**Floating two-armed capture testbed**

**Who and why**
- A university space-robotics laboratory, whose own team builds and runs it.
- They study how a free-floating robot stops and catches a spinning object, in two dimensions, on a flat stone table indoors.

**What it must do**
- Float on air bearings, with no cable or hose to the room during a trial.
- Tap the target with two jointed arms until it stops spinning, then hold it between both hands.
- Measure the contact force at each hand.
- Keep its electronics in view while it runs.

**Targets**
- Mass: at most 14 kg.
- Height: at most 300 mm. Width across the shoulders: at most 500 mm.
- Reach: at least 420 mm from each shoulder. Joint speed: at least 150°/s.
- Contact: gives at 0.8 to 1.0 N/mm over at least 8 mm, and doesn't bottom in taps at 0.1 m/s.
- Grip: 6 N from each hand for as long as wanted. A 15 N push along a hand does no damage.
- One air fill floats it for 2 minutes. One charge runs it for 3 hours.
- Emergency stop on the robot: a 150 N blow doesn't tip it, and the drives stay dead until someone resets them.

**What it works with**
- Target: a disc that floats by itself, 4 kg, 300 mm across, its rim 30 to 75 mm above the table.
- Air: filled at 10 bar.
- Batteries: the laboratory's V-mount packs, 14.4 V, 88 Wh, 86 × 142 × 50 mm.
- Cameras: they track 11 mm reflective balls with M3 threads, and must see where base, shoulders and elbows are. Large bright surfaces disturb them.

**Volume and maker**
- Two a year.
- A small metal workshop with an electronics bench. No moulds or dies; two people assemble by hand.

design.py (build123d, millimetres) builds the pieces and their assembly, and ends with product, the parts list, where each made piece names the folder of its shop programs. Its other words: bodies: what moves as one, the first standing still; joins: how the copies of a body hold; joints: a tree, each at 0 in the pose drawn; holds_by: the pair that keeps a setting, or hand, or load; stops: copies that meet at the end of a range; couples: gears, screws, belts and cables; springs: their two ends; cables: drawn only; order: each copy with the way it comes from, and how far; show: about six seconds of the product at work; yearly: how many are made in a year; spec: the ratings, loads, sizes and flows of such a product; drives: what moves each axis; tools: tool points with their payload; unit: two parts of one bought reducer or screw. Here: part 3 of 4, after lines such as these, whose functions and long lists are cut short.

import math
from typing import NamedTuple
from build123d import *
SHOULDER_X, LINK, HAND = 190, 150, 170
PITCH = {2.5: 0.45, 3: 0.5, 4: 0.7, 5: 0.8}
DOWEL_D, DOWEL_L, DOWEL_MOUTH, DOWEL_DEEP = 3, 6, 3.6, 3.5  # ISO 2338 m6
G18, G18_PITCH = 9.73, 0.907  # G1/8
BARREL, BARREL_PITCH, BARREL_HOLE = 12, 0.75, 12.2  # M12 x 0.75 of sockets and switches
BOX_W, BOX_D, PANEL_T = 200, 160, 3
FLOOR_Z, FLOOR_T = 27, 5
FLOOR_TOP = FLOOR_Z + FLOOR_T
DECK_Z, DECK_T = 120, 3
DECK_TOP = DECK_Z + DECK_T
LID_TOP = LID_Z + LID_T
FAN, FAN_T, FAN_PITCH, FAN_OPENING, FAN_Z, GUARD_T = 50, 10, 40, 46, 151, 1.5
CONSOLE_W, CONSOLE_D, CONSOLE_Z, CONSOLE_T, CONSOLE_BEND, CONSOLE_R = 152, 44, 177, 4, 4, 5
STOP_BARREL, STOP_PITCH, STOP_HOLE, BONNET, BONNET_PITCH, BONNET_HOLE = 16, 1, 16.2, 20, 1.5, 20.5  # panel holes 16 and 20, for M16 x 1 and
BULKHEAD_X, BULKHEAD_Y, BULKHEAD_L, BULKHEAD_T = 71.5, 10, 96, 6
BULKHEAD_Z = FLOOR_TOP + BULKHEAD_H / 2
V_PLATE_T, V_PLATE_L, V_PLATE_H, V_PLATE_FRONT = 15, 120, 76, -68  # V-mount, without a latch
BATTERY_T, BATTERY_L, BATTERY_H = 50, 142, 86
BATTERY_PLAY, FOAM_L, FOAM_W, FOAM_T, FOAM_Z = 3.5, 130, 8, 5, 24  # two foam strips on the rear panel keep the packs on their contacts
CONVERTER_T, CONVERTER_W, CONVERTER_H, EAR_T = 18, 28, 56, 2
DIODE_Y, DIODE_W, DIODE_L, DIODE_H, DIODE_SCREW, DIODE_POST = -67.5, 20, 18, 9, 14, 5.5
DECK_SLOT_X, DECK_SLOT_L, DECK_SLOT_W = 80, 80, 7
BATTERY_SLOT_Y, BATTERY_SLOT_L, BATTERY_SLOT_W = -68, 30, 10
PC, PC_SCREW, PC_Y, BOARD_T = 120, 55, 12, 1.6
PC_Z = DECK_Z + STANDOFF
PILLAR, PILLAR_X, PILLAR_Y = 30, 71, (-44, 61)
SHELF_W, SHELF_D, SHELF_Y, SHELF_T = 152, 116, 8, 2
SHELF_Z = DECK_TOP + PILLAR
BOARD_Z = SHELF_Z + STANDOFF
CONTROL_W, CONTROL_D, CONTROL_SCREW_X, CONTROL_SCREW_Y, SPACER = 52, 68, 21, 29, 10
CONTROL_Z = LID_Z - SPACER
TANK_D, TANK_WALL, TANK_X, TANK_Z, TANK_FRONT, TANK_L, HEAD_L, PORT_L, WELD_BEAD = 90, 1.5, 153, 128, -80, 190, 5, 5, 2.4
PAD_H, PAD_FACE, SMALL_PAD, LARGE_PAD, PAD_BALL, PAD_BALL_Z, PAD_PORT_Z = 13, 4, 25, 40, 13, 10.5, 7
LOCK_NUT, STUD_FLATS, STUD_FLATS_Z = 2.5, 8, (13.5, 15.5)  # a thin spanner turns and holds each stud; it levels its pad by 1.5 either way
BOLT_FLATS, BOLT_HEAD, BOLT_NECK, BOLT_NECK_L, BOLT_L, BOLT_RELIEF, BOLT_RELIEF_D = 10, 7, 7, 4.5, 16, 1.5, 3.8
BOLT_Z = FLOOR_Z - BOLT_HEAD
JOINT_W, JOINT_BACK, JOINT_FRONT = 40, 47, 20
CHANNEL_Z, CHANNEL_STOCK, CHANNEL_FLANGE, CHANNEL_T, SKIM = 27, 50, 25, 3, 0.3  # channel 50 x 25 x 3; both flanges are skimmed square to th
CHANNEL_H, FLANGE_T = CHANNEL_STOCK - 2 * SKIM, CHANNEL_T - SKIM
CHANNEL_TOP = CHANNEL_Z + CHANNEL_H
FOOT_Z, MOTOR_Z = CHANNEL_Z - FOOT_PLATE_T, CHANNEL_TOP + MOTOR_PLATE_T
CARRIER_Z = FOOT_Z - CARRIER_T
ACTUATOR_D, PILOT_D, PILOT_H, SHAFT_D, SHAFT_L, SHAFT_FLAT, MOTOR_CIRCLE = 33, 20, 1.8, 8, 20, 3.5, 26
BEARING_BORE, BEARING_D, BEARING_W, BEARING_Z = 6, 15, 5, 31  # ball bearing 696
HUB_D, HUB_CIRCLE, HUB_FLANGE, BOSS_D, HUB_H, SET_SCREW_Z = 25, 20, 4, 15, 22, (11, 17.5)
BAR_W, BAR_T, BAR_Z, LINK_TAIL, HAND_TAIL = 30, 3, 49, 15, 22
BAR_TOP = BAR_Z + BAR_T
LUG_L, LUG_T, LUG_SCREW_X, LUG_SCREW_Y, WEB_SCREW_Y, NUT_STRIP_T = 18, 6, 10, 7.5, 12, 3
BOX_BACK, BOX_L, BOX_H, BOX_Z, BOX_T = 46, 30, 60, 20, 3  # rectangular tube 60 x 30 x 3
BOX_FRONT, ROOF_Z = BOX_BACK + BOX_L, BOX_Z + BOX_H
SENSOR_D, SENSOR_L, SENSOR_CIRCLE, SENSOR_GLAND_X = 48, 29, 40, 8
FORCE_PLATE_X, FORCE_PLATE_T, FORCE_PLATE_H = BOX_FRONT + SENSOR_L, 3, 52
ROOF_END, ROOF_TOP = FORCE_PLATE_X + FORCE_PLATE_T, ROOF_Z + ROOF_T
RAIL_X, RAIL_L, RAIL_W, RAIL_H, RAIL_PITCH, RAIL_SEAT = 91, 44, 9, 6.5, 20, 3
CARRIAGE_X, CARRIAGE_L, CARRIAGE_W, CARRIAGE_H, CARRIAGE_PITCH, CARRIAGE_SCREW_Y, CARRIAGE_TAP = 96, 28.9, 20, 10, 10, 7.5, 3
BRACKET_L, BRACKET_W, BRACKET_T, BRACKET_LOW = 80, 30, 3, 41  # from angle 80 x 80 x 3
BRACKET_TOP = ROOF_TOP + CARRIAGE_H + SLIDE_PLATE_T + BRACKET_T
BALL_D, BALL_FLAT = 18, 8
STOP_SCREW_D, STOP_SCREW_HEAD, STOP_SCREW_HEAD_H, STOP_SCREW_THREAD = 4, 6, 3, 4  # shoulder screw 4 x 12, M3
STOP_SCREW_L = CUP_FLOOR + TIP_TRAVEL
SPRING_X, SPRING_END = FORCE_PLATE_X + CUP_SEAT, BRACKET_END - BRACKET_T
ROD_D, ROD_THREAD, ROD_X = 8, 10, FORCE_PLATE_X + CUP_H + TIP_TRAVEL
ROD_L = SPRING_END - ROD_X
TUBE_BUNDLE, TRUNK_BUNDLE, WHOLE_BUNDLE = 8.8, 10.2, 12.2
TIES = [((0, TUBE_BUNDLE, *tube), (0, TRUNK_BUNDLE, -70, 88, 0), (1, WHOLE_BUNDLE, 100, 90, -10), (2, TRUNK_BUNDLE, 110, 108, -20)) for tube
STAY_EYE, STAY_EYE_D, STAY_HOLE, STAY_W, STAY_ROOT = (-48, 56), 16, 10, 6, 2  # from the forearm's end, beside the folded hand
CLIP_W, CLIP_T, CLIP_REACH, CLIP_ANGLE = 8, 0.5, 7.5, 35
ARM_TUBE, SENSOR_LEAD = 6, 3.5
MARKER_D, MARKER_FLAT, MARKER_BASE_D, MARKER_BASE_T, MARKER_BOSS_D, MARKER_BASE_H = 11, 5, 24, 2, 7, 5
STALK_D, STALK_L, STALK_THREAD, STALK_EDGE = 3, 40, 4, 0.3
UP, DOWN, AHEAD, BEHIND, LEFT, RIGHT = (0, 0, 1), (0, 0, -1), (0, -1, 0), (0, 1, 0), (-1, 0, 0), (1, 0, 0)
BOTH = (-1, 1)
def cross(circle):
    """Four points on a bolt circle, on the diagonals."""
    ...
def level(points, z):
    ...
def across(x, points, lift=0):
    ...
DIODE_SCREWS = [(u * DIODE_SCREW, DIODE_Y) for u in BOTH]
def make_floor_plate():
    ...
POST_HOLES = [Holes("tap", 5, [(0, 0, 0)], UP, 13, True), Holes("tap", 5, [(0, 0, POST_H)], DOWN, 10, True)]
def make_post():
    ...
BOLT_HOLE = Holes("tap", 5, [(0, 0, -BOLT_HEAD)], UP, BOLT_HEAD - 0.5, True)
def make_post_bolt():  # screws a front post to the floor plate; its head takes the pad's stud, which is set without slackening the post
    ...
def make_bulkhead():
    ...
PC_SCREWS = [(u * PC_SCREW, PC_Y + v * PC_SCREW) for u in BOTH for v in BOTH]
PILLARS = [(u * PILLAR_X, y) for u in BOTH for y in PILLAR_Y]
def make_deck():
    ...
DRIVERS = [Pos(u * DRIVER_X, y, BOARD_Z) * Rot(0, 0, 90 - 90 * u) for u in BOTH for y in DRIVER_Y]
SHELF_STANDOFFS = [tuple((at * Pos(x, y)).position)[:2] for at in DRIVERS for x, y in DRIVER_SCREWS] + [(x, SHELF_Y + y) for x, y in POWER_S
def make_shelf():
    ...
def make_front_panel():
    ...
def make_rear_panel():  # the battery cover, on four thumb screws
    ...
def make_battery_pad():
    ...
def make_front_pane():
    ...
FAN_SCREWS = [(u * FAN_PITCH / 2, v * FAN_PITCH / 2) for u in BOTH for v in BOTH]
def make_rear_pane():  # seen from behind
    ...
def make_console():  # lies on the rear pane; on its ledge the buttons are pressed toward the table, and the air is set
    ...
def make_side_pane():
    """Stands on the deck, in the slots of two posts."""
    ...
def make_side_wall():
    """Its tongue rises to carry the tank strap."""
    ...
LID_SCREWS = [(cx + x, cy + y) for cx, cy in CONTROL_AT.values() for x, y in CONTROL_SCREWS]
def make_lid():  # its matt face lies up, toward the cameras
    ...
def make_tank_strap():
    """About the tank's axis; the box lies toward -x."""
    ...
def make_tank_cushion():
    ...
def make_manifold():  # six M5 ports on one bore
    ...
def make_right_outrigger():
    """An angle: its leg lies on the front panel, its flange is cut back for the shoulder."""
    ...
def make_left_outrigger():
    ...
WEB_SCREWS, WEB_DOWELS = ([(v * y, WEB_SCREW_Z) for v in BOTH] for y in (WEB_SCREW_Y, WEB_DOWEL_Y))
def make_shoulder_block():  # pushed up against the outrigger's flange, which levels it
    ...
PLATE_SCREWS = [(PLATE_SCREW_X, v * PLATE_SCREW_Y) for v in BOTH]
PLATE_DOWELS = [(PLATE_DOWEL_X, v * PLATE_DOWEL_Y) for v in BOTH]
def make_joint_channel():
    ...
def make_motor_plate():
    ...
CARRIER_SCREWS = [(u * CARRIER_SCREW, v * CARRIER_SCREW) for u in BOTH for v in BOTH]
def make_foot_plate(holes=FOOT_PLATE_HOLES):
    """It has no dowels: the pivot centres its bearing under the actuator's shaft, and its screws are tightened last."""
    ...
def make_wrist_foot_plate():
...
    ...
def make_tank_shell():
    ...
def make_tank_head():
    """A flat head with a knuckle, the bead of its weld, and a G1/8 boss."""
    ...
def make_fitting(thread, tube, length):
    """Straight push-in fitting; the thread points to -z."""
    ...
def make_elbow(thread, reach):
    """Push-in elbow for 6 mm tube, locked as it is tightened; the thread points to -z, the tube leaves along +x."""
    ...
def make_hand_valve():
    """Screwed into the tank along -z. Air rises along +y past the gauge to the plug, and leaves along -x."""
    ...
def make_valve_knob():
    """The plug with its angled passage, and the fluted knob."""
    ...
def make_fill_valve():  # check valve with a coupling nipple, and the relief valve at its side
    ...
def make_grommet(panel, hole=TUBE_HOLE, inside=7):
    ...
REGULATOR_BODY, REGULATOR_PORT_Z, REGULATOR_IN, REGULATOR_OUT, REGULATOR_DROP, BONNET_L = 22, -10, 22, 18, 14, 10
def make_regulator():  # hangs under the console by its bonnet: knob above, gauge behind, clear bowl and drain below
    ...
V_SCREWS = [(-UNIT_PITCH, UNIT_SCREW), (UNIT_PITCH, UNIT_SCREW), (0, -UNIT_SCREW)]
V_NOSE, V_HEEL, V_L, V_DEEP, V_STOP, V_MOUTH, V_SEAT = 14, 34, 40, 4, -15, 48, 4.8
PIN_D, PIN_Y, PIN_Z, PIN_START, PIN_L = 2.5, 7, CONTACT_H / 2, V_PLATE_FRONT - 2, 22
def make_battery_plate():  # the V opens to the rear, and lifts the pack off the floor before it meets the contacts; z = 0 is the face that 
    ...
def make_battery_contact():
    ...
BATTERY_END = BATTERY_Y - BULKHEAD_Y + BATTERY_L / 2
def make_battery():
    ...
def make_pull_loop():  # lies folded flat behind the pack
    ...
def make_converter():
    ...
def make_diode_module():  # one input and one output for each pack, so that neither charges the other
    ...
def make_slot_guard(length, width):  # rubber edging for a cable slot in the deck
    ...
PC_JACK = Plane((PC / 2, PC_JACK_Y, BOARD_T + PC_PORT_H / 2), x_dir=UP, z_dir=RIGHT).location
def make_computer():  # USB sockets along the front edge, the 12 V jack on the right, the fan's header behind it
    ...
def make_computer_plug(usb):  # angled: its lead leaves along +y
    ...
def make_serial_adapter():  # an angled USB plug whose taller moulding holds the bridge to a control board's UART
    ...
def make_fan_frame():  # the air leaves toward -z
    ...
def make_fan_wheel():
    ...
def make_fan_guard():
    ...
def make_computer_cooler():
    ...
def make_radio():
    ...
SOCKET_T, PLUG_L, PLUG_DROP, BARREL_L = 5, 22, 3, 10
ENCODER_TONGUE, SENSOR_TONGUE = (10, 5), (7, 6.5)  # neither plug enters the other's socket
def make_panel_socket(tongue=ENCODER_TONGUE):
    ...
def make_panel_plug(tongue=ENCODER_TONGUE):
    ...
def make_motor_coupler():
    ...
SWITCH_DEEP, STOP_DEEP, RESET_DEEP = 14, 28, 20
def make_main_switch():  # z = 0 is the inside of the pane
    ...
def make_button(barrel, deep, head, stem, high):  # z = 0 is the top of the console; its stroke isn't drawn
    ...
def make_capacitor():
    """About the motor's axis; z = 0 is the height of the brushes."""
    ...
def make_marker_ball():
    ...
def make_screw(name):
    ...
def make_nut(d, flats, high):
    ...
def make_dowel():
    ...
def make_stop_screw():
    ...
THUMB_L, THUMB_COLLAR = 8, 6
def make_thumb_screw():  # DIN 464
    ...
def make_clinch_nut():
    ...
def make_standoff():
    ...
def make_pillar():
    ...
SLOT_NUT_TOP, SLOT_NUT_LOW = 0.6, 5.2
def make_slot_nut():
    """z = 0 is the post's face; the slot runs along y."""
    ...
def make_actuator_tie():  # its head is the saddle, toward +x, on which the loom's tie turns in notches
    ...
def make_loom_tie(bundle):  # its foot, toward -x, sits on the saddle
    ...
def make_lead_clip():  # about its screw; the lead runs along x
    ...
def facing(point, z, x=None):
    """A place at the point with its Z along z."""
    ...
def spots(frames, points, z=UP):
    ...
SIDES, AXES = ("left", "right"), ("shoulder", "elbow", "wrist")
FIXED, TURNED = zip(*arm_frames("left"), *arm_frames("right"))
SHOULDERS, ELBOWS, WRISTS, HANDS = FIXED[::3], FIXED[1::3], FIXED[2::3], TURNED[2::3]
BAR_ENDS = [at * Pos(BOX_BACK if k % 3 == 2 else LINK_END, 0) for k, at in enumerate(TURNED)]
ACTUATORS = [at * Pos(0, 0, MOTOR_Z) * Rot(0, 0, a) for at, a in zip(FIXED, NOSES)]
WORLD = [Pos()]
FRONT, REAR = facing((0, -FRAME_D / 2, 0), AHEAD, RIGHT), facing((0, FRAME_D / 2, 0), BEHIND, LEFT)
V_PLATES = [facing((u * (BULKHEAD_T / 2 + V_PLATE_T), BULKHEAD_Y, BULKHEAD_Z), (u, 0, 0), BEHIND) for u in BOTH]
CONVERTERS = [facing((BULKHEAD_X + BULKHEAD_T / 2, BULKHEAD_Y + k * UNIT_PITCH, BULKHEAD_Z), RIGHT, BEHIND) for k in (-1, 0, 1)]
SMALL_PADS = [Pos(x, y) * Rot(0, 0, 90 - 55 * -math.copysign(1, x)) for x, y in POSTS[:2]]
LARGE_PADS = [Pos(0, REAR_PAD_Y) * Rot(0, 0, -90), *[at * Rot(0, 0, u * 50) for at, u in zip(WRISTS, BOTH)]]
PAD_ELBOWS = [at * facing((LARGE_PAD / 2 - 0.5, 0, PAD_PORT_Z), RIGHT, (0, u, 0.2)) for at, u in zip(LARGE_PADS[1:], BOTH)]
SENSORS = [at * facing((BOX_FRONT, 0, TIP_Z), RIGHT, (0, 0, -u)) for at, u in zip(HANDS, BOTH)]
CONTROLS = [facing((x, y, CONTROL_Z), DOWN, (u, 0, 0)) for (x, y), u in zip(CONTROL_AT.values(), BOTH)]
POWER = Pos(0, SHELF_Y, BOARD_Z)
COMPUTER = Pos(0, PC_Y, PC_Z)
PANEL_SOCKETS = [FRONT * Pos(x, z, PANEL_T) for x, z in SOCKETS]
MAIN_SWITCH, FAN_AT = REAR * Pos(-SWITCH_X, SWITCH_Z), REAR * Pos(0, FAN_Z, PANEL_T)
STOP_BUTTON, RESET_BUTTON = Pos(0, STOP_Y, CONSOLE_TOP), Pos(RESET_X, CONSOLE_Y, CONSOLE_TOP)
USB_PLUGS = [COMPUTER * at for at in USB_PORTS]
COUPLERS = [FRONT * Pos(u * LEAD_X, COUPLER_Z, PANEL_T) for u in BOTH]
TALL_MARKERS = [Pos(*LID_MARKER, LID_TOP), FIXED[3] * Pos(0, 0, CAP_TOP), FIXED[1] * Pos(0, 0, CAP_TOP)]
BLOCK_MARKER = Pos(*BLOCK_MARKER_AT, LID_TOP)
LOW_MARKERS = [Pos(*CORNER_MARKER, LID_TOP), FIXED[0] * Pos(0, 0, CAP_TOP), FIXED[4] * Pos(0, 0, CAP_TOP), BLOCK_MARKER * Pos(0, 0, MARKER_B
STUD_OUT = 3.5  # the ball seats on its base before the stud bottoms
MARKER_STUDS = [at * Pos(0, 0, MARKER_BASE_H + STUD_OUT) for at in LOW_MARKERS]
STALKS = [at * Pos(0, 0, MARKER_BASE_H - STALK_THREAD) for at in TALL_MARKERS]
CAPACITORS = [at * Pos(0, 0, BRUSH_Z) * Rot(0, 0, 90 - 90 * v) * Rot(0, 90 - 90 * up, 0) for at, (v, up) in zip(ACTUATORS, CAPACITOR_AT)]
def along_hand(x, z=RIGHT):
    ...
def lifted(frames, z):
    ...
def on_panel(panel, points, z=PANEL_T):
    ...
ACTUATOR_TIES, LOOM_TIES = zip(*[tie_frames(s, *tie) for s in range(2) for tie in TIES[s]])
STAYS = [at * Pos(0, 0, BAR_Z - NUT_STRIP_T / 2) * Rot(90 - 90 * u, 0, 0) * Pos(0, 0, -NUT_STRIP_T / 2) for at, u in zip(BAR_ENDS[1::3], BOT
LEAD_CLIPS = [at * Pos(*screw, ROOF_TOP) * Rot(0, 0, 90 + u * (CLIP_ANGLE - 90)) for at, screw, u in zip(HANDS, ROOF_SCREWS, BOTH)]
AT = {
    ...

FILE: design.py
    "Small pad fitting": [at * facing((SMALL_PAD / 2 - 0.5, 0, PAD_PORT_Z), RIGHT, BEHIND) for at in SMALL_PADS],
    "Pad elbow": PAD_ELBOWS,
    "Small pad": SMALL_PADS,
    "Small pad face": SMALL_PADS,
    "Front ball stud": SMALL_PADS,
    "Large pad": LARGE_PADS,
    "Large pad face": LARGE_PADS,
    "Rear ball stud": LARGE_PADS[:1],
    "Wrist ball stud": LARGE_PADS[1:],
    "Lock nut": lifted(SMALL_PADS, BOLT_Z - LOCK_NUT) + lifted(LARGE_PADS[:1], FLOOR_Z - LOCK_NUT) + lifted(WRISTS, CARRIER_Z - LOCK_NUT),
    # electrics
    "Battery plate": V_PLATES,
    "Battery plate screw": spots(V_PLATES, level(V_SCREWS, V_SEAT - V_PLATE_T)),
    "Battery contact": spots(V_PLATES, [(PIN_START, v * PIN_Y, PIN_Z) for v in BOTH], RIGHT),
    "Battery": V_PLATES,
    "Pull loop": [at * Pos(BATTERY_END, 0, BATTERY_T / 2) for at in V_PLATES],
    "Diode module": [Pos(0, DIODE_Y, FLOOR_TOP)],
    "Diode module screw": spots(WORLD, level(DIODE_SCREWS, FLOOR_TOP + EAR_T)),
    "Battery pad": on_panel(REAR, [(0, BULKHEAD_Z + v * FOAM_Z) for v in BOTH], 0),
    "Battery slot guard": [Pos(0, BATTERY_SLOT_Y, DECK_Z)],
    "Deck slot guard": [Pos(DECK_SLOT_X, BULKHEAD_Y, DECK_Z) * Rot(0, 0, 90)],
    "Motor converter": CONVERTERS[2:],
    "Computer converter": CONVERTERS[1:2],
    "Logic converter": CONVERTERS[:1],
    "Standoff": spots(WORLD, level(PC_SCREWS, DECK_Z) + level(SHELF_STANDOFFS, SHELF_Z)),
    "Computer": [COMPUTER],
    "Computer cooler": [COMPUTER],
    "Radio card": [COMPUTER],
    "USB plug": USB_PLUGS[::3],
    "Serial adapter": USB_PLUGS[1:3],
    "Jack plug": [COMPUTER * PC_JACK],
    "Fan frame": [FAN_AT],
    "Fan wheel": [FAN_AT],
    "Fan guard": lifted([FAN_AT], FAN_T),
    "Fan screw": spots([FAN_AT], level(FAN_SCREWS, -PANEL_T), DOWN),
    "Fan nut": spots([FAN_AT], level(FAN_SCREWS, FAN_T + GUARD_T)),
    "Pillar": spots(WORLD, level(PILLARS, DECK_TOP)),
    "Shelf": [Pos(0, 0, SHELF_Z)],
    "Shelf screw": spots(WORLD, level(PILLARS, SHELF_Z + SHELF_T)),
    "Driver board": DRIVERS,
    "Power board": [POWER],
    "Control board": CONTROLS,
    "Board screw": spots(WORLD, level(PC_SCREWS, PC_Z + BOARD_T) + level(SHELF_STANDOFFS, BOARD_Z + BOARD_T)) + spots(WORLD, level(LID_SCREWS, CONTROL_Z - BOARD_T), DOWN),
    "Spacer": spots(WORLD, level(LID_SCREWS, CONTROL_Z)),
    "Spacer screw": spots(WORLD, level(LID_SCREWS, LID_TOP)),
    "Panel socket": PANEL_SOCKETS[::2],
    "Panel plug": PANEL_SOCKETS[::2],
    "Sensor socket": PANEL_SOCKETS[1::2],
    "Sensor plug": PANEL_SOCKETS[1::2],
    "Motor coupler": COUPLERS,
    "Stop button": [STOP_BUTTON],
    "Stop button nut": spots([STOP_BUTTON], [(0, 0, -CONSOLE_T)], DOWN),
    "Reset button": [RESET_BUTTON],
    "Main switch": [MAIN_SWITCH],
    "Panel nut": spots(PANEL_SOCKETS, [(0, 0, -PANEL_T)], DOWN) + spots([RESET_BUTTON], [(0, 0, -CONSOLE_T)], DOWN) + lifted([MAIN_SWITCH], PANEL_T + CONSOLE_T),
    "Motor capacitor": CAPACITORS,
    # joints
    "Joint channel": lifted(FIXED, CHANNEL_Z),
    "Channel clinch nut": [at * facing((x, y, z), way) for at in FIXED for z, way in ((CHANNEL_Z + FLANGE_T, UP), (CHANNEL_TOP - FLANGE_T, DOWN)) for x, y in PLATE_SCREWS],
    "Web screw": spots(FIXED, across(CHANNEL_T - JOINT_BACK, WEB_SCREWS), RIGHT),
    "Foot plate": lifted([FIXED[k] for k in (0, 1, 3, 4)], FOOT_Z),
    "Wrist foot plate": lifted(WRISTS, FOOT_Z),
    "Foot plate screw": spots(FIXED, level(PLATE_SCREWS, FOOT_Z), DOWN),
    "Shoulder bearing housing": lifted(SHOULDERS, CHANNEL_Z),
    "Bearing housing": lifted(ELBOWS, CHANNEL_Z),
    "Wrist bearing housing": lifted(WRISTS, CHANNEL_Z),
    "Housing screw": spots(FIXED, level(cross(HUB_CIRCLE), FOOT_Z), DOWN),
    "Bearing outer ring": lifted(FIXED, BEARING_Z),
    "Bearing inner ring": lifted(TURNED, BEARING_Z),
    "Pad carrier": lifted(WRISTS, CARRIER_Z),
    "Carrier screw": spots(WRISTS, level(CARRIER_SCREWS, CHANNEL_Z)),
    "Motor plate": lifted(FIXED, CHANNEL_TOP),
    "Motor plate screw": spots(FIXED, level(PLATE_SCREWS, MOTOR_Z)),
    "Plate dowel": spots(FIXED, level(PLATE_DOWELS, CHANNEL_TOP - FLANGE_T)),
    "Actuator screw": spots(FIXED, level(cross(MOTOR_CIRCLE), CHANNEL_TOP), DOWN),
    "Gear housing": ACTUATORS,
    "Shaft bearings": ACTUATORS,
    "Motor flange": ACTUATORS,
    "Motor stator": ACTUATORS,
    "Motor rotor": ACTUATORS,
    "Encoder": ACTUATORS,
    "Flexspline": lifted(TURNED, MOTOR_Z),
    "Drive hub": lifted(TURNED, BAR_TOP),
    "Hub screw": spots(TURNED, level(cross(HUB_CIRCLE), BAR_TOP + HUB_FLANGE)),
    "Hub set screw": spots(TURNED, [(-SHAFT_FLAT - 5, 0, BAR_TOP + z) for z in SET_SCREW_Z], LEFT),
    "Pivot": lifted(TURNED, BAR_Z),
    "Link bar": lifted([TURNED[k] for k in (0, 1, 3, 4)], BAR_Z),
    "Hand bar": lifted(HANDS, BAR_Z),
    "Link lug": lifted(BAR_ENDS, BAR_TOP),
    "Nut strip": lifted([BAR_ENDS[k] for k in (0, 2, 3, 5)], BAR_Z - NUT_STRIP_T),
    "Tube stay": STAYS,
    "Lug screw": spots(BAR_ENDS, lug_screws(0, BAR_TOP + LUG_T)),
    "Lug dowel": spots(BAR_ENDS, lug_dowels(0, BAR_TOP + DOWEL_L / 2), DOWN),
    "Web dowel": spots(BAR_ENDS, across(-DOWEL_L / 2, WEB_DOWELS), RIGHT),
    # hands
    "Hand tube": lifted(HANDS, BOX_Z),
    "Tube screw": spots(HANDS, across(BOX_BACK + BOX_T, WEB_SCREWS), RIGHT),
    "Force sensor": SENSORS,
    "Sensor screw": spots(HANDS, across(BOX_FRONT - BOX_T, SENSOR_SCREWS), LEFT),
    "Force plate": along_hand(ROOF_END, LEFT),
    "Force plate screw": spots(HANDS, across(ROOF_END, SENSOR_SCREWS), RIGHT),
    "Spring cup": along_hand(FORCE_PLATE_X),
    "Roof plate": lifted(HANDS, ROOF_Z),
    "Roof screw": [at * Pos(x, y, ROOF_TOP + 2 * CLIP_T * (u * y > 0)) for at, u in zip(HANDS, BOTH) for x, y in ROOF_SCREWS],
    "Roof dowel": spots(HANDS, level(ROOF_DOWELS, ROOF_Z - DOWEL_L / 2)),

    "Rail dowel": spots(HANDS, level(RAIL_DOWELS, ROOF_TOP + 1.5 - DOWEL_L)),  # 0.5 under the carriage
    "Rail": lifted(HANDS, ROOF_TOP),
    "Rail screw": spots(HANDS, level(RAIL_SCREWS, ROOF_TOP + RAIL_SEAT)),
    "Carriage": lifted(HANDS, ROOF_TOP),
    "Slide plate": lifted(HANDS, ROOF_TOP + CARRIAGE_H),
    "Slide plate screw": spots(HANDS, level(MIDDLE_PAIR, BRACKET_TOP - BRACKET_T)),
    "Tip bracket": lifted(HANDS, BRACKET_TOP),
    "Carriage screw": spots(HANDS, level(REAR_PAIR, BRACKET_TOP)),
    "Bracket screw": spots(HANDS, level(FRONT_PAIR, BRACKET_TOP)),
    "Tip rod": along_hand(SPRING_END),
    "Stop screw": along_hand(ROD_X - STOP_SCREW_L, LEFT),
    "Tip spring": along_hand(SPRING_X),
    "Tip ball": along_hand(HAND),
    # looms
    "Actuator tie": ACTUATOR_TIES,
    "Tube tie": LOOM_TIES[::4],
    "Trunk tie": LOOM_TIES[1::2],
    "Elbow tie": LOOM_TIES[2::4],
    "Stay grommet": [at * Pos(*STAY_EYE) for at in STAYS],
    "Lead clip": LEAD_CLIPS,
    # markers
    "Marker base": TALL_MARKERS + LOW_MARKERS,
    "Marker block": [BLOCK_MARKER],
    "Marker stalk": STALKS,
    "Marker stud": MARKER_STUDS,
    "Marker ball": lifted(STALKS, STALK_L - STALK_THREAD + MARKER_FLAT) + lifted(MARKER_STUDS, MARKER_FLAT - STUD_OUT),
}

SCREWS = {
    "Post screw": "ISO4762 M5x16", "Floor screw": "ISO4762 M3x12", "Deck screw": "ISO4762 M3x10", "Front screw": "ISO7380 M4x8", "Wall screw": "ISO7380 M4x8",
    "Lid screw": "ISO10642 M5x12", "Outrigger screw": "ISO7380 M4x12", "Block screw": "ISO4762 M4x12", "Strap screw": "ISO7380 M4x8", "Unit screw": "ISO4762 M3x6", "Manifold screw": "ISO4762 M3x16",
    "Battery plate screw": "ISO4762 M3x10", "Diode module screw": "ISO7045 M3x6", "Shelf screw": "ISO7045 M3x8", "Board screw": "ISO7045 M3x6", "Spacer screw": "ISO10642 M3x8", "Web screw": "ISO4762 M3x10", "Foot plate screw": "ISO7380 M4x8",
    "Housing screw": "ISO10642 M2.5x8", "Carrier screw": "ISO10642 M3x8", "Motor plate screw": "ISO7380 M4x10", "Actuator screw": "ISO4762 M3x8", "Hub screw": "ISO4762 M2.5x12",
    "Hub set screw": "ISO4026 M4x5", "Lug screw": "ISO7045 M3x12", "Tube screw": "ISO4762 M3x10", "Sensor screw": "ISO4762 M3x8", "Force plate screw": "ISO4762 M3x8", "Roof screw": "ISO7380 M4x8",
    "Rail screw": "ISO4762 M3x8", "Slide plate screw": "ISO10642 M3x5", "Carriage screw": "ISO7045 M3x8", "Bracket screw": "ISO7045 M3x6", "Marker stud": "ISO4026 M3x8",
    "Console screw": "ISO7380 M4x12", "Fan screw": "ISO7045 M3x20",
}
DOWELS = ("Outrigger dowel", "Block dowel", "Plate dowel", "Lug dowel", "Web dowel", "Roof dowel", "Rail dowel")
FRONT_STUD, REAR_STUD, WRIST_STUD = 24.5, 34, 27  # height of each stud's end


def placed(name, shape=None):
    shape = shape or make_screw(SCREWS[name])
    return [at * shape for at in AT[name]]


if __name__ == "__main__":
    assembly = Compound(children=[
        *placed("Floor plate", make_floor_plate()),  # Floor plate
        *placed("Post", make_post()),  # Post
        *placed("Post screw"),  # Post screw
        *placed("Post bolt", make_post_bolt()),  # Post bolt
        *placed("Bulkhead", make_bulkhead()),  # Bulkhead
        *placed("Floor screw"),  # Floor screw
        *placed("Deck", make_deck()),  # Deck
        *placed("Deck screw"),  # Deck screw
        *placed("Slot nut", make_slot_nut()),  # Slot nut
        *placed("Front panel", make_front_panel()),  # Front panel
        *placed("Rear panel", make_rear_panel()),  # Rear panel
        *placed("Front pane", make_front_pane()),  # Front pane
        *placed("Rear pane", make_rear_pane()),  # Rear pane
        *placed("Side wall", make_side_wall()),  # Side wall
        *placed("Side pane", make_side_pane()),  # Side pane
        *placed("Front screw"),  # Front screw
        *placed("Thumb screw", make_thumb_screw()),  # Thumb screw
        *placed("Console", make_console()),  # Console
        *placed("Console screw"),  # Console screw
        *placed("Wall screw"),  # Wall screw
        *placed("Panel clinch nut", make_clinch_nut()),  # Panel clinch nut
        *placed("Lid", make_lid()),  # Lid
        *placed("Lid screw"),  # Lid screw
        *placed("Left outrigger", make_left_outrigger()),  # Left outrigger
        *placed("Right outrigger", make_right_outrigger()),  # Right outrigger
        *placed("Outrigger screw"),  # Outrigger screw
        *placed("Outrigger dowel", make_dowel()),  # Outrigger dowel
        *placed("Shoulder block", make_shoulder_block()),  # Shoulder block
        *placed("Block screw"),  # Block screw
        *placed("Block dowel", make_dowel()),  # Block dowel
        *placed("Tank shell", make_tank_shell()),  # Tank shell
        *placed("Tank head", make_tank_head()),  # Tank head
        *placed("Tank strap", make_tank_strap()),  # Tank strap
        *placed("Tank cushion", make_tank_cushion()),  # Tank cushion
        *placed("Strap screw"),  # Strap screw
        *placed("Tank elbow", make_elbow(G18, 7)),  # Tank elbow
        *placed("Hand valve", make_hand_valve()),  # Hand valve
        *placed("Valve knob", make_valve_knob()),  # Valve knob
        *placed("Fill valve", make_fill_valve()),  # Fill valve
        *placed("Filter regulator", make_regulator()),  # Filter regulator
        *placed("Regulator nut", make_nut(BONNET, 24, 4)),  # Regulator nut
        *placed("Unit screw"),  # Unit screw
        *placed("Wall grommet", make_grommet(PANEL_T)),  # Wall grommet
        *placed("Floor grommet", make_grommet(FLOOR_T)),  # Floor grommet
        *placed("Pane grommet", make_grommet(PANEL_T)),  # Pane grommet
        *placed("Manifold", make_manifold()),  # Manifold
        *placed("Manifold screw"),  # Manifold screw
        *placed("Arm fitting", make_fitting(5, 6, 17)),  # Arm fitting
        *placed("Line fitting", make_fitting(5, 4, 14)),  # Line fitting
        *placed("Small pad fitting", make_fitting(3, 4, 14)),  # Small pad fitting
        *placed("Pad elbow", make_elbow(5, 3.5)),  # Pad elbow
        *placed("Small pad", make_pad_body(SMALL_PAD, 3)),  # Small pad
        *placed("Small pad face", make_pad_face(SMALL_PAD)),  # Small pad face
        *placed("Front ball stud", make_ball_stud(FRONT_STUD)),  # Front ball stud
        *placed("Large pad", make_pad_body(LARGE_PAD, 5)),  # Large pad
        *placed("Large pad face", make_pad_face(LARGE_PAD)),  # Large pad face
        *placed("Rear ball stud", make_ball_stud(REAR_STUD)),  # Rear ball stud
        *placed("Wrist ball stud", make_ball_stud(WRIST_STUD)),  # Wrist ball stud
        *placed("Lock nut", make_nut(5, 8, LOCK_NUT)),  # Lock nut
        *placed("Battery plate", make_battery_plate()),  # Battery plate
        *placed("Battery plate screw"),  # Battery plate screw
        *placed("Battery contact", make_battery_contact()),  # Battery contact
        *placed("Battery", make_battery()),  # Battery
        *placed("Pull loop", make_pull_loop()),  # Pull loop
        *placed("Diode module", make_diode_module()),  # Diode module
        *placed("Diode module screw"),  # Diode module screw
        *placed("Battery pad", make_battery_pad()),  # Battery pad
        *placed("Battery slot guard", make_slot_guard(BATTERY_SLOT_L, BATTERY_SLOT_W)),  # Battery slot guard
        *placed("Deck slot guard", make_slot_guard(DECK_SLOT_L, DECK_SLOT_W)),  # Deck slot guard
        *placed("Motor converter", make_converter()),  # Motor converter
        *placed("Computer converter", make_converter()),  # Computer converter
        *placed("Logic converter", make_converter()),  # Logic converter
        *placed("Standoff", make_standoff()),  # Standoff
        *placed("Computer", make_computer()),  # Computer
        *placed("Computer cooler", make_computer_cooler()),  # Computer cooler
        *placed("Radio card", make_radio()),  # Radio card
        *placed("USB plug", make_computer_plug(True)),  # USB plug
        *placed("Serial adapter", make_serial_adapter()),  # Serial adapter
        *placed("Jack plug", make_computer_plug(False)),  # Jack plug
        *placed("Fan frame", make_fan_frame()),  # Fan frame
        *placed("Fan wheel", make_fan_wheel()),  # Fan wheel
        *placed("Fan guard", make_fan_guard()),  # Fan guard
        *placed("Fan screw"),  # Fan screw
        *placed("Fan nut", make_nut(3, 5.5, 2.4)),  # Fan nut
        *placed("Pillar", make_pillar()),  # Pillar
        *placed("Shelf", make_shelf()),  # Shelf
        *placed("Shelf screw"),  # Shelf screw
        *placed("Driver board", make_driver_board()),  # Driver board
        *placed("Power board", make_power_board()),  # Power board
        *placed("Control board", make_control_board()),  # Control board
        *placed("Board screw"),  # Board screw
        *placed("Spacer", make_nut(3, 5.5, SPACER)),  # Spacer
        *placed("Spacer screw"),  # Spacer screw
        *placed("Panel socket", make_panel_socket()),  # Panel socket
        *placed("Panel plug", make_panel_plug()),  # Panel plug
        *placed("Sensor socket", make_panel_socket(SENSOR_TONGUE)),  # Sensor socket
        *placed("Sensor plug", make_panel_plug(SENSOR_TONGUE)),  # Sensor plug
        *placed("Motor coupler", make_motor_coupler()),  # Motor coupler
        *placed("Stop button", make_button(STOP_BARREL, STOP_DEEP, 30, 9, 19)),  # Stop button
        *placed("Stop button nut", make_nut(STOP_BARREL, 19, 3)),  # Stop button nut
        *placed("Reset button", make_button(BARREL, RESET_DEEP, 10, 3, 6)),  # Reset button
        *placed("Main switch", make_main_switch()),  # Main switch
        *placed("Panel nut", make_nut(BARREL, 14, 2.5)),  # Panel nut
        *placed("Motor capacitor", make_capacitor()),  # Motor capacitor
        *placed("Joint channel", make_joint_channel()),  # Joint channel
        *placed("Channel clinch nut", make_clinch_nut()),  # Channel clinch nut
        *placed("Web screw"),  # Web screw
        *placed("Foot plate", make_foot_plate()),  # Foot plate
        *placed("Wrist foot plate", make_wrist_foot_plate()),  # Wrist foot plate
        *placed("Foot plate screw"),  # Foot plate screw
        *placed("Shoulder bearing housing", make_shoulder_bearing_housing()),  # Shoulder bearing housing
        *placed("Bearing housing", make_bearing_housing()),  # Bearing housing
        *placed("Wrist bearing housing", make_wrist_bearing_housing()),  # Wrist bearing housing
        *placed("Housing screw"),  # Housing screw
        *placed("Bearing outer ring", make_bearing_ring(9.1, BEARING_D)),  # Bearing outer ring
        *placed("Bearing inner ring", make_bearing_ring(BEARING_BORE, 8.9)),  # Bearing inner ring
        *placed("Pad carrier", make_pad_carrier()),  # Pad carrier
        *placed("Carrier screw"),  # Carrier screw
        *placed("Motor plate", make_motor_plate()),  # Motor plate
        *placed("Motor plate screw"),  # Motor plate screw
        *placed("Plate dowel", make_dowel()),  # Plate dowel
        *placed("Actuator screw"),  # Actuator screw
        *placed("Gear housing", make_gear_housing()),  # Gear housing
        *placed("Shaft bearings", make_shaft_bearings()),  # Shaft bearings
        *placed("Motor flange", make_motor_flange()),  # Motor flange
        *placed("Motor stator", make_motor_stator()),  # Motor stator
        *placed("Motor rotor", make_motor_rotor()),  # Motor rotor
        *placed("Encoder", make_encoder()),  # Encoder
        *placed("Flexspline", make_flexspline()),  # Flexspline
        *placed("Drive hub", make_drive_hub()),  # Drive hub
        *placed("Hub screw"),  # Hub screw
        *placed("Hub set screw"),  # Hub set screw
        *placed("Pivot", make_pivot()),  # Pivot
        *placed("Link bar", make_link_bar()),  # Link bar
        *placed("Hand bar", make_hand_bar()),  # Hand bar
        *placed("Link lug", make_link_lug()),  # Link lug
        *placed("Nut strip", make_nut_strip()),  # Nut strip
        *placed("Tube stay", make_tube_stay()),  # Tube stay
        *placed("Lug screw"),  # Lug screw
        *placed("Lug dowel", make_dowel()),  # Lug dowel
        *placed("Web dowel", make_dowel()),  # Web dowel
        *placed("Hand tube", make_hand_tube()),  # Hand tube
        *placed("Tube screw"),  # Tube screw
        *placed("Force sensor", make_force_sensor()),  # Force sensor
        *placed("Sensor screw"),  # Sensor screw
        *placed("Force plate", make_force_plate()),  # Force plate
        *placed("Force plate screw"),  # Force plate screw
        *placed("Spring cup", make_spring_cup()),  # Spring cup
        *placed("Roof plate", make_roof_plate()),  # Roof plate
        *placed("Roof screw"),  # Roof screw
        *placed("Roof dowel", make_dowel()),  # Roof dowel
        *placed("Rail dowel", make_dowel()),  # Rail dowel
        *placed("Rail", make_rail()),  # Rail
        *placed("Rail screw"),  # Rail screw
        *placed("Carriage", make_carriage()),  # Carriage
        *placed("Slide plate", make_slide_plate()),  # Slide plate
        *placed("Slide plate screw"),  # Slide plate screw
        *placed("Tip bracket", make_tip_bracket()),  # Tip bracket
        *placed("Carriage screw"),  # Carriage screw
        *placed("Bracket screw"),  # Bracket screw
        *placed("Tip rod", make_tip_rod()),  # Tip rod
        *placed("Stop screw", make_stop_screw()),  # Stop screw
        *placed("Tip spring", make_tip_spring()),  # Tip spring
        *placed("Tip ball", make_tip_ball()),  # Tip ball
        *placed("Actuator tie", make_actuator_tie()),  # Actuator tie
        *placed("Tube tie", make_loom_tie(TUBE_BUNDLE)),  # Tube tie
        *placed("Trunk tie", make_loom_tie(TRUNK_BUNDLE)),  # Trunk tie
        *placed("Elbow tie", make_loom_tie(WHOLE_BUNDLE)),  # Elbow tie
        *placed("Stay grommet", make_grommet(NUT_STRIP_T, STAY_HOLE, ARM_TUBE)),  # Stay grommet
        *placed("Lead clip", make_lead_clip()),  # Lead clip
        *placed("Marker base", make_marker_base()),  # Marker base
        *placed("Marker block", make_marker_block()),  # Marker block
        *placed("Marker stalk", make_marker_stalk()),  # Marker stalk
        *placed("Marker stud"),  # Marker stud
        *placed("Marker ball", make_marker_ball()),  # Marker ball
    ])


def copy(name, *which):
    """Names of a piece's copies, counted from 0; all of them if none is given."""
    return [f"{name}-{k + 1}" for k in which or range(len(AT[name]))]


def share(name, k, of=6):
    """The copies that belong to the k-th of so many like groups."""
    each = len(AT[name]) // of
    return copy(name, *range(k * each, (k + 1) * each))


def point(at, x=0, y=0, z=0):
    return [round(v, 3) for v in (at * Pos(x, y, z)).position]


def heading(at, way=UP):
    return [round(v, 5) for v in (at * Pos(*way)).position - at.position]


def thread(d, start, end, male=False, pitch=None):
    return {"male": male, "d": d, "pitch": pitch or PITCH[d], "from": list(start), "to": list(end)}


def bought(name, finish, grams, *threads, **more):
    return {"bought": name, "finish": finish, "grams": grams, **({"threads": list(threads)} if threads else {}), **more}


AL, SHEET, TURNING, STEEL = "aluminium 6061-T6", "aluminium 5052-H32", "stainless steel 303", "stainless steel 304"
GREEN = "#9fdca8 paint"
BLACK, BLUE, BRIGHT = "#1c1c1e paint", "#182c78 paint", "stainless steel"
MADE = {
    "Floor plate": (AL, "aluminium"), "Post": ("aluminium 6063-T6", "aluminium"), "Bulkhead": (AL, "aluminium"), "Deck": (SHEET, "aluminium"), "Shelf": (SHEET, "aluminium"),
    "Front panel": (SHEET, "aluminium"), "Rear panel": (SHEET, "aluminium"), "Side wall": (SHEET, "aluminium"), "Front pane": ("acrylic", "clear"), "Rear pane": ("acrylic", "clear"),
    "Side pane": ("acrylic", "clear"), "Lid": ("ABS", "black plastic"), "Left outrigger": (AL, GREEN), "Right outrigger": (AL, GREEN), "Shoulder block": (AL, "aluminium"),
    "Tank strap": (SHEET, GREEN), "Tank cushion": ("foam", "black rubber"), "Manifold": (AL, "aluminium"), "Driver board": ("FR4", "green plastic"), "Power board": ("FR4", "green plastic"),
    "Control board": ("FR4", "green plastic"), "Joint channel": (AL, "aluminium"), "Foot plate": (AL, "aluminium"), "Wrist foot plate": (AL, "aluminium"), "Bearing housing": (AL, "aluminium"),
    "Pad carrier": (AL, "aluminium"), "Motor plate": (AL, "aluminium"), "Drive hub": (TURNING, BRIGHT), "Pivot": (TURNING, BRIGHT), "Link bar": (AL, GREEN), "Hand bar": (AL, "aluminium"),
    "Link lug": (AL, "aluminium"), "Nut strip": (STEEL, BRIGHT), "Hand tube": (STEEL, BRIGHT), "Force plate": (STEEL, BRIGHT), "Spring cup": ("acetal (POM)", "grey plastic"), "Battery pad": ("foam", "black rubber"),
    "Roof plate": (AL, "aluminium"), "Slide plate": (STEEL, BRIGHT), "Tip bracket": (AL, GREEN), "Tip rod": (TURNING, BRIGHT), "Tip spring": ("spring steel", "steel"),
    "Tip ball": (AL, "aluminium"), "Marker base": (AL, "aluminium"), "Marker block": (AL, BLACK), "Marker stalk": (TURNING, BRIGHT),
    "Post bolt": (TURNING, BRIGHT), "Console": (SHEET, "aluminium"), "Shoulder bearing housing": (AL, "aluminium"), "Wrist bearing housing": (AL, "aluminium"), "Tube stay": (STEEL, BRIGHT),
}
ACTUATOR = "DC servo actuator RH-8D-3006, 24 V 6 W, with 100:1 strain wave reducer and 1000-line encoder with index"
PAD_25, PAD_40 = (f"porous carbon air bearing {d} mm with ball mounting stud" for d in (SMALL_PAD, LARGE_PAD))
TANK, VALVE_NAME = "stainless air tank 1 l, 10 bar, G1/8 ports", "hand valve G1/8 with pressure gauge, 10 bar"
V_MOUNT, GUIDE = "V-mount battery plate without latch, with contact block and leads", f"miniature linear ball guide MGN9C, rail {RAIL_L} long"
PC_NAME, PLUG_NAME = "single-board computer 120 x 120, 12 V 20 W, with heat sink and wireless LAN", "keyed panel connector, 18 poles, socket and plug"
FAN_NAME, SENSOR_PLUG_NAME = "axial fan 50 x 50 x 10, 12 V 1 W", "keyed panel connector, 6 poles, socket and plug"
TIE_PAIR = "pair of cable ties 4.6 wide on a ratchet saddle, black polyamide"
PIECES = {name: {"folder": name.lower().replace(" ", "_"), "material": material, "finish": finish} for name, (material, finish) in MADE.items()}
PIECES |= {name: {"bought": size, "finish": BRIGHT} for name, size in SCREWS.items()}
PIECES |= {name: {"bought": f"ISO2338 {DOWEL_D}x{DOWEL_L}"} for name in DOWELS}
PIECES |= {name: bought(TIE_PAIR, "black plastic", grams) for name, grams in (("Actuator tie", 0.8), ("Tube tie", 0.3), ("Trunk tie", 0.3), ("Elbow tie", 0.3))}
PIECES |= {
    "Gear housing": bought(ACTUATOR, BLACK, 70, *[thread(3, (x, y, 0), (x, y, 6)) for x, y in cross(MOTOR_CIRCLE)]),
    "Shaft bearings": bought(ACTUATOR, "steel", 9),
    "Flexspline": bought(ACTUATOR, "steel", 24),
    "Motor flange": bought(ACTUATOR, "aluminium", 8),
    "Motor stator": bought(ACTUATOR, BLACK, 95),
    "Motor rotor": bought(ACTUATOR, "copper", 58),
    "Encoder": bought(ACTUATOR, "black plastic", 36),
    "Bearing outer ring": {"bought": "BEARING 696"},
    "Bearing inner ring": {"bought": "BEARING 696"},
    "Rail": bought(GUIDE, BRIGHT, 17),
    "Carriage": bought(GUIDE, BRIGHT, 16, *[thread(3, (x, y, CARRIAGE_H), (x, y, CARRIAGE_H - CARRIAGE_TAP)) for x, y in REAR_PAIR + MIDDLE_PAIR], material="stainless steel 420"),
    "Force sensor": bought("six-axis force sensor 48 mm, 200 N, 5 V USB", "#d8305a paint", 150, *[thread(3, (x, y, a), (x, y, b)) for x, y in cross(SENSOR_CIRCLE) for a, b in ((0, 6), (SENSOR_L, SENSOR_L - 6))]),
    "Small pad": bought(PAD_25, BLUE, 11, thread(3, (SMALL_PAD / 2 - 0.5, 0, PAD_PORT_Z), (SMALL_PAD / 2 - 5, 0, PAD_PORT_Z))),
    "Small pad face": bought(PAD_25, "dark grey plastic", 2),
    "Front ball stud": bought(PAD_25, BRIGHT, 9, thread(5, (0, 0, STUD_FLATS_Z[1]), (0, 0, FRONT_STUD), True)),
    "Large pad": bought(PAD_40, BLUE, 29, thread(5, (LARGE_PAD / 2 - 0.5, 0, PAD_PORT_Z), (LARGE_PAD / 2 - 5, 0, PAD_PORT_Z))),
    "Large pad face": bought(PAD_40, "dark grey plastic", 5),
    "Rear ball stud": bought(PAD_40, BRIGHT, 11, thread(5, (0, 0, STUD_FLATS_Z[1]), (0, 0, REAR_STUD), True)),
    "Wrist ball stud": bought(PAD_40, BRIGHT, 10, thread(5, (0, 0, STUD_FLATS_Z[1]), (0, 0, WRIST_STUD), True)),
    "Tank shell": bought(TANK, GREEN, 590, material=STEEL),
    "Tank head": bought(TANK, "chrome", 160, thread(G18, (0, 0, -PORT_L), (0, 0, 3), pitch=G18_PITCH), material=STEEL),
    "Hand valve": bought(VALVE_NAME, BRIGHT, 150, thread(G18, (0, 0, 0), (0, 0, -7), True, G18_PITCH)),
    "Valve knob": bought(VALVE_NAME, "#e0482a plastic", 22),
    "Fill valve": bought("fill check valve G1/8 with 10 bar relief valve", "brass", 55, thread(G18, (0, 0, 0), (0, 0, -7), True, G18_PITCH)),
    "Filter regulator": bought("miniature air filter regulator, 5 um, 10 to 4.1 bar, panel mount, with gauge, drain and push-in ports", "grey plastic", 110, thread(BONNET, (0, 0, 0), (0, 0, BONNET_L), True, BONNET_PITCH)),
    "Regulator nut": bought("panel nut M20 x 1.5", "black plastic", 2, thread(BONNET, (0, 0, 0), (0, 0, 4), pitch=BONNET_PITCH)),
    "Wall grommet": bought("rubber grommet, hole 12, panel 3", "black rubber", 1, material="rubber EPDM"),
    "Pane grommet": bought("rubber grommet, hole 12, panel 3", "black rubber", 1, material="rubber EPDM"),
    "Floor grommet": bought("rubber grommet, hole 12, panel 5", "black rubber", 1, material="rubber EPDM"),
    "Stay grommet": bought("rubber grommet, hole 10, panel 3, tight on a 6 mm tube", "black rubber", 0.4, material="rubber EPDM"),
    "Lead clip": bought("coated stainless P-clip for 3.5 mm cable, M4", BRIGHT, 1, material=STEEL),
    "Battery slot guard": bought("rubber edging for panel 3, 71 long", "black rubber", 0.5, material="rubber EPDM"),
    "Deck slot guard": bought("rubber edging for panel 3, 168 long", "black rubber", 1, material="rubber EPDM"),
    "Tank elbow": bought("push-in elbow G1/8 for 6 mm tube", BRIGHT, 14, thread(G18, (0, 0, 0), (0, 0, -7), True, G18_PITCH)),
    "Pad elbow": bought("push-in banjo elbow M5 for 6 mm tube", "black plastic", 5, thread(5, (0, 0, 0), (0, 0, -3.5), True)),
    "Arm fitting": bought("push-in fitting M5 for 6 mm tube", BRIGHT, 4, thread(5, (0, 0, 0), (0, 0, -3.5), True)),
    "Line fitting": bought("push-in fitting M5 for 4 mm tube", BRIGHT, 3, thread(5, (0, 0, 0), (0, 0, -3.5), True)),
    "Small pad fitting": bought("push-in fitting M3 for 4 mm tube", BRIGHT, 2, thread(3, (0, 0, 0), (0, 0, -3.5), True)),
    "Battery": bought("V-mount lithium-ion battery 14.4 V 88 Wh with protection and thermistor", "black plastic", 750),
    "Battery plate": bought(V_MOUNT, "dark grey plastic", 125),
    "Pull loop": bought("self-adhesive webbing pull loop, 20 wide", "black plastic", 1),
    "Battery contact": bought(V_MOUNT, "brass", 1, material="brass C360"),
    "Diode module": bought("dual ideal-diode module 30 V, 2 x 20 A", "black plastic", 12),
    "Motor converter": bought("DC-DC converter 14.4 to 24 V, 170 W, fused", "aluminium", 85),
    "Computer converter": bought("DC-DC converter 14.4 to 12 V, 60 W, fused", "aluminium", 70),
    "Logic converter": bought("DC-DC converter 14.4 to 5 V, 15 W, fused", "aluminium", 60),
    "Computer": bought(PC_NAME, "#1d5a38 plastic", 160),
    "Computer cooler": bought(PC_NAME, BLACK, 170),
    "Radio card": bought(PC_NAME, "steel", 6),
    "USB plug": bought("angled USB type A plug, moulded on its lead", "black plastic", 5),
    "Serial adapter": bought("USB to UART lead, 3.3 V levels, with a CP2102N bridge in its angled type A plug", "black plastic", 7),
    "Jack plug": bought("angled barrel plug 5.5 x 2.1, 12 V 5 A, moulded on its lead", "black plastic", 4),
    "Fan frame": bought(FAN_NAME, "black plastic", 12),
    "Fan wheel": bought(FAN_NAME, "black plastic", 6),
    "Fan guard": bought("wire finger guard for a 50 mm fan", "chrome", 6),
    "Panel socket": bought(PLUG_NAME, "white plastic", 6, thread(BARREL, (0, 0, 0), (0, 0, -BARREL_L), True, BARREL_PITCH)),
    "Panel plug": bought(PLUG_NAME, "white plastic", 6),
    "Sensor socket": bought(SENSOR_PLUG_NAME, "white plastic", 6, thread(BARREL, (0, 0, 0), (0, 0, -BARREL_L), True, BARREL_PITCH)),
    "Sensor plug": bought(SENSOR_PLUG_NAME, "white plastic", 6),
    "Motor coupler": bought("latching wire-to-wire connector, 6 poles 3 A, on an adhesive mount", "black plastic", 6),
    "Main switch": bought("toggle switch 30 V 20 A, M12 bushing", "black plastic", 22, thread(BARREL, (0, 0, 0), (0, 0, BARREL_L), True, BARREL_PITCH)),
    "Stop button": bought("latching mushroom stop button 30 mm, 30 V 3 A, normally closed, M16 bushing", "red plastic", 20, thread(STOP_BARREL, (0, 0, 0), (0, 0, -BARREL_L), True, STOP_PITCH)),
    "Stop button nut": bought("panel nut M16 x 1", BRIGHT, 2, thread(STOP_BARREL, (0, 0, 0), (0, 0, 3), pitch=STOP_PITCH)),
    "Reset button": bought("push button 30 V 1 A, normally open, M12 bushing", "blue plastic", 8, thread(BARREL, (0, 0, 0), (0, 0, -BARREL_L), True, BARREL_PITCH)),
    "Panel nut": bought("panel nut M12 x 0.75", BRIGHT, 1, thread(BARREL, (0, 0, 0), (0, 0, 2.5), pitch=BARREL_PITCH)),
    "Motor capacitor": bought("ceramic disc capacitor 10 nF 500 V", "#d9a03a paint", 0.5),  # no larger: the driver charges it at every edge
    "Slot nut": bought("slot nut M4 with spring ball, for profile slot 5", "zinc steel", 2, thread(4, (0, 0, -SLOT_NUT_TOP), (0, 0, -SLOT_NUT_LOW)), material="mild steel S235"),
    "Pillar": bought("hexagon pillar M3 x 30, male and female", "brass", 6, thread(3, (0, 0, 0), (0, 0, -5), True), thread(3, (0, 0, PILLAR), (0, 0, PILLAR - 8))),
    "Spacer": bought("hexagon spacer M3 x 10", "brass", 2, thread(3, (0, 0, 0), (0, 0, SPACER))),
    "Marker ball": bought("reflective marker ball 11 mm, M3", "#b8b4a6 paint", 1, thread(3, (0, 0, -MARKER_FLAT), (0, 0, STALK_THREAD - MARKER_FLAT))),
    "Standoff": {"bought": "STANDOFF M3x8"},
    "Panel clinch nut": {"bought": "CLINCH M4"},
    "Channel clinch nut": {"bought": "CLINCH M4"},
    "Lock nut": {"bought": "ISO4035 M5"},
    "Fan nut": {"bought": "ISO4032 M3"},
    "Thumb screw": bought("knurled thumb screw DIN 464 M4x8", BRIGHT, 8, thread(4, (0, 0, 0), (0, 0, -THUMB_L), True), material=TURNING),
    "Stop screw": bought("shoulder screw 4 x 12, M3", BRIGHT, 2, thread(3, (0, 0, -STOP_SCREW_L), (0, 0, -STOP_SCREW_L - STOP_SCREW_THREAD), True), material=TURNING),
}
PIECES["Lid screw"]["finish"] = BLACK
PIECES["Post bolt"]["threads"] = [thread(5, (0, 0, BOLT_NECK_L + BOLT_RELIEF), (0, 0, BOLT_L), True), thread(5, (0, 0, -BOLT_HEAD), (0, 0, BOLT_HOLE.depth - BOLT_HEAD))]
PIECES["Post"]["threads"] = [thread(5, h.at[0], Vector(h.at[0]) + Vector(h.way) * h.depth) for h in POST_HOLES]
PIECES["Tip rod"]["threads"] = [thread(4, (0, 0, ROD_RELIEF), (0, 0, ROD_THREAD), True), thread(3, (0, 0, -ROD_L), (0, 0, ROD_TAP.depth - ROD_L))]
PIECES["Tip ball"]["threads"] = [thread(4, (0, 0, -BALL_FLAT), (0, 0, BALL_HOLE.depth - BALL_FLAT))]
PIECES["Marker base"]["threads"] = [thread(3, (0, 0, 0), (0, 0, MARKER_BASE_H))]
PIECES["Marker stalk"]["threads"] = [thread(3, (0, 0, z), (0, 0, z + STALK_THREAD), True) for z in (0, STALK_L - STALK_THREAD)]

# ---------------------------------------------------------------- what moves as one
JOINTS = [f"{side} {axis}" for side in SIDES for axis in AXES]
LINKS = [f"{side} {link}" for side in SIDES for link in ("upper arm", "forearm", "hand")]
CARRIERS = ["base" if k % 3 == 0 else LINKS[k - 1] for k in range(6)]
CASE = ("Gear housing", "Shaft bearings", "Motor flange", "Motor stator", "Encoder")
HOUSINGS = ("Shoulder bearing housing", "Bearing housing", "Wrist bearing housing")
STANDS = (*CASE, "Joint channel", "Channel clinch nut", "Web screw", "Foot plate screw", "Housing screw", "Bearing outer ring", "Motor plate", "Motor plate screw", "Plate dowel", "Actuator screw")
TURNS = ("Flexspline", "Drive hub", "Hub screw", "Hub set screw", "Pivot", "Bearing inner ring", "Link lug", "Lug screw", "Lug dowel", "Web dowel")
HAND_PIECES = ("Hand bar", "Hand tube", "Tube screw", "Force sensor", "Sensor screw", "Force plate", "Force plate screw", "Spring cup", "Roof plate", "Roof screw", "Roof dowel", "Rail dowel", "Rail", "Rail screw", "Tip spring", "Lead clip")
TIP_PIECES = ("Carriage", "Slide plate", "Slide plate screw", "Tip bracket", "Carriage screw", "Bracket screw", "Tip rod", "Stop screw", "Tip ball")
ELBOW_MARKERS = (copy("Marker base", 2) + copy("Marker stalk", 2) + copy("Marker ball", 2), copy("Marker base", 5) + copy("Marker stud", 2) + copy("Marker ball", 5))


def shares(names, k, of=6):
    return [c for name in names for c in share(name, k, of)]


def housing(k):
    return copy(HOUSINGS[k % 3], k // 3)


def nut_strip(k):
    return copy("Tube stay", k // 3) if k % 3 == 1 else copy("Nut strip", 2 * k // 3)


def tie_pairs(k):
    """On actuator k: each tie round it, with the tie round the loom."""
    s = k // 3
    loops = copy("Tube tie", s) + copy("Trunk tie", 2 * s) + copy("Elbow tie", s) + copy("Trunk tie", 2 * s + 1)
    return [[band, loop] for band, loop, tie in zip(share("Actuator tie", s, 2), loops, TIES[s]) if tie[0] == k % 3]


def wrist_pad(s):
    return copy("Large pad", s + 1) + copy("Large pad face", s + 1) + copy("Wrist ball stud", s)


BODIES = {"base": copy("Floor plate"), "valve plug": copy("Valve knob"), "fan wheel": copy("Fan wheel")}
for s, side in enumerate(SIDES):
    k = 3 * s
    BODIES[LINKS[k]] = shares(TURNS, k) + shares(STANDS, k + 1) + copy("Link bar", 2 * s) + copy("Foot plate", 2 * s + 1) + ELBOW_MARKERS[s]
    BODIES[LINKS[k + 1]] = (shares(TURNS, k + 1) + shares(STANDS, k + 2) + copy("Link bar", 2 * s + 1) + shares(("Wrist foot plate", "Pad carrier", "Carrier screw", "Pad elbow", "Stay grommet"), s, 2)
                            + wrist_pad(s) + copy("Lock nut", s + 3))
    BODIES[LINKS[k + 2]] = shares(TURNS, k + 2) + shares(HAND_PIECES, s, 2)
    BODIES[f"{side} tip"] = shares(TIP_PIECES, s, 2)
for k, body in enumerate(CARRIERS):
    BODIES[body] += copy("Motor capacitor", k) + housing(k) + [tie for pair in tie_pairs(k) for tie in pair]
    BODIES[LINKS[k]] += nut_strip(k)
BODIES |= {f"{joint} rotor": copy("Motor rotor", k) for k, joint in enumerate(JOINTS)}


def joined(first, second, how):
    """Each of the first copies with the second that it belongs to."""
    return [[c, second[k * len(second) // len(first)], how] for k, c in enumerate(first)]

# Set screws, post bolts, marker studs and stalks, the tip balls and all screws of the arms are fitted with medium threadlocker.
JOINS = [
    *joined(copy("Channel clinch nut"), copy("Joint channel"), "press"),
    *joined(copy("Panel clinch nut"), copy("Front panel") + copy("Side wall"), "press"),
    *joined(copy("Standoff")[:4], copy("Deck"), "press"),
    *joined(copy("Standoff")[4:], copy("Shelf"), "press"),
    *[join for pins, piece in zip(DOWELS, ("Front panel", "Shoulder block", "Motor plate", "Link lug", "Link lug", "Roof plate", "Roof plate")) for join in joined(copy(pins), copy(piece), "press")],
    *[[ring, *housing(k), "glue"] for k, ring in enumerate(copy("Bearing outer ring"))],
    *[[band, case, "tie"] for k, case in enumerate(copy("Gear housing")) for band, _ in tie_pairs(k)],
    *joined(copy("Battery pad"), copy("Rear panel"), "glue"),
    *joined(copy("Pull loop"), copy("Battery"), "glue"),
    *joined(copy("Tank cushion"), copy("Side wall"), "glue"),
    *joined(copy("Tank cushion"), copy("Tank shell"), "glue"),
    *joined(copy("Battery contact"), copy("Battery plate"), "press"),
    *joined(copy("Motor capacitor"), copy("Motor stator"), "solder"),  # to the brush tabs, which the motor leads push onto; the tabs aren't drawn
    *joined(copy("Tank head"), copy("Tank shell"), "weld"),
    *joined(copy("Computer cooler") + copy("Radio card"), copy("Computer"), "solder"),
    *joined(copy("Panel plug") + copy("Sensor plug"), copy("Panel socket") + copy("Sensor socket"), "press"),  # held by its contacts and a latch
    *joined(copy("USB plug") + copy("Serial adapter") + copy("Jack plug"), copy("Computer"), "press"),  # held by their contacts
    *joined(copy("Motor coupler"), copy("Front pane"), "glue"),
    *joined(copy("Marker base", 0, 3) + copy("Marker block"), copy("Lid"), "glue"),
    *joined(copy("Marker base", 6), copy("Marker block"), "glue"),
    *joined(copy("Marker base", 1, 2, 4, 5), copy("Encoder", 3, 1, 0, 4), "glue"),
]


# ---------------------------------------------------------------- order of assembly
def put(copies, way=UP, travel=40, frame=Pos()):
    return {"put": copies, "from": heading(frame, way), "travel": travel}


def drive(copies, travel=20):
    """Screws, nuts and fittings that come along their own axis, all from the side of the first."""
    name, _, number = copies[0].rpartition("-")
    return put(copies, UP, travel, AT[name][int(number) - 1])


def group(name, first, *steps):
    return {"group": name, "steps": [{"put": first}, *steps]}


def channel_steps(k):
    """The channel of joint k, onto the dowels of the lug or block that carries it."""
    nuts = share("Channel clinch nut", k)
    return [group(f"{JOINTS[k]} channel", share("Joint channel", k), drive(nuts[:2], 8), drive(nuts[2:], 8)), put([f"@{JOINTS[k]} channel"], RIGHT, frame=FIXED[k]), drive(share("Web screw", k))]


def foot_steps(k):
    s = k // 3
    plate = copy("Wrist foot plate", s) if k % 3 == 2 else copy("Foot plate", 2 * s + k % 3)
    foot = [put(housing(k)), drive(share("Housing screw", k)), put(shares(("Bearing outer ring", "Bearing inner ring"), k))]
    if k % 3 == 2:
        foot += [put(copy("Pad carrier", s), DOWN), drive(share("Carrier screw", s, 2))]
    return [group(f"{JOINTS[k]} foot", plate, *foot), put([f"@{JOINTS[k]} foot"], DOWN), drive(share("Foot plate screw", k))]


def lug_steps(k):
    return [group(f"{JOINTS[k]} lug", share("Link lug", k), drive(share("Lug dowel", k), 10), drive(share("Web dowel", k), 10))]


def hand_steps(s):
    """The bracket's screws and the ball are tightened with the tip pushed in, so that the stop screw runs free in the cup."""
    at, mine, k = HANDS[s], lambda name: share(name, s, 2), 3 * s + 2
    return [
        group(f"{SIDES[s]} head", mine("Hand tube"), *lug_steps(k), put([f"@{JOINTS[k]} lug"], LEFT, frame=at), drive(mine("Tube screw"), 45),
              put(mine("Force sensor"), RIGHT, frame=at), drive(mine("Sensor screw"), 45),
              group(f"{SIDES[s]} plunger", mine("Force plate"), put(mine("Spring cup"), LEFT, frame=at), drive(mine("Stop screw"), 35), put(mine("Tip rod"), RIGHT, frame=at)),
              put([f"@{SIDES[s]} plunger"], RIGHT, frame=at), drive(mine("Force plate screw")),
              group(f"{SIDES[s]} roof", mine("Roof plate"), drive(mine("Roof dowel") + mine("Rail dowel"), 10)), put([f"@{SIDES[s]} roof"]), put(mine("Lead clip")), drive(mine("Roof screw")),
              put(mine("Rail")), drive(mine("Rail screw")), put(mine("Carriage"), RIGHT, frame=at),  # slid on from its transport rail
              put(mine("Slide plate")), drive(mine("Slide plate screw")),
              put(mine("Tip spring"), RIGHT, 70, at), put(mine("Tip bracket"), RIGHT, 90, at), drive(mine("Carriage screw") + mine("Bracket screw")),
              put(mine("Tip ball"), RIGHT, frame=at)),
        put([f"@{SIDES[s]} head"])]


def link_steps(k):
    """The actuator goes onto its dowels, and link k from below onto its shaft. The foot plate follows the pivot; the set screws come last."""
    s, name = k // 3, JOINTS[k]
    bar = copy("Hand bar", s) if k % 3 == 2 else copy("Link bar", 2 * s + k % 3)
    lug = hand_steps(s) if k % 3 == 2 else [*lug_steps(k), put([f"@{name} lug"])]
    rest = [] if k % 3 == 2 else channel_steps(k + 1)
    return [group(f"{name} plate", share("Motor plate", k), drive(share("Plate dowel", k), 10), put(shares((*CASE, "Motor rotor", "Flexspline"), k)), drive(share("Actuator screw", k))),
            put([f"@{name} plate"]), drive(share("Motor plate screw", k)),
            group(LINKS[k], share("Pivot", k), put(bar), put(share("Drive hub", k)), drive(share("Hub screw", k), 30), *lug, put(nut_strip(k), DOWN), drive(share("Lug screw", k)), *rest),
            put([f"@{LINKS[k]}"], DOWN, 90), *foot_steps(k), drive(share("Hub set screw", k), 10)]


def pad_steps(name, pad, k, fitting):
    return [group(name, pad, put(copy("Lock nut", k)), drive(fitting)), put([f"@{name}"], DOWN)]


def arm_steps(s):
    k, side = 3 * s, SIDES[s]
    return [group(f"{side} arm", copy("Shoulder block", s), drive(share("Block dowel", s, 2), 10), *channel_steps(k), *link_steps(k), *link_steps(k + 1), *link_steps(k + 2),
                  *pad_steps(f"{side} wrist pad", wrist_pad(s), s + 3, copy("Pad elbow", s))),
            put([f"@{side} arm"], AHEAD, 60), drive(share("Block screw", s, 2))]


def side_steps(s):
    out, side = (2 * s - 1, 0, 0), SIDES[s]
    return [group(f"{side} wall", copy("Side wall", s), drive(share("Panel clinch nut", s + 1, 3), 10), put(copy("Tank cushion", s), out), put(share("Wall grommet", s, 2), out, 15)), put([f"@{side} wall"], out), drive(share("Wall screw", s, 2))]


def tank_steps(s):
    out, side = (2 * s - 1, 0, 0), SIDES[s]
    valve = copy("Fill valve") if s else copy("Hand valve") + copy("Valve knob")
    return [group(f"{side} tank", copy("Tank shell", s) + share("Tank head", s, 2), drive(copy("Tank elbow", s)), put(valve, BEHIND)), put([f"@{side} tank"], out, 60),
            put(copy("Tank strap", s), out, 120), drive(share("Strap screw", s, 2))]


ORDER = [
    {"put": copy("Floor plate")}, put(copy("Floor grommet"), UP, 15), put(copy("Diode module")), drive(copy("Diode module screw")), put(copy("Bulkhead")[1:2]), drive(copy("Floor screw", 2, 3)),
    put(copy("Battery plate", 0) + share("Battery contact", 0, 2), LEFT), drive(share("Battery plate screw", 0, 2)), put(copy("Battery plate", 1) + share("Battery contact", 1, 2), RIGHT), drive(share("Battery plate screw", 1, 2)),
    put(copy("Bulkhead", 0, 2), UP, 100), drive(copy("Floor screw", 0, 1, 4, 5)),
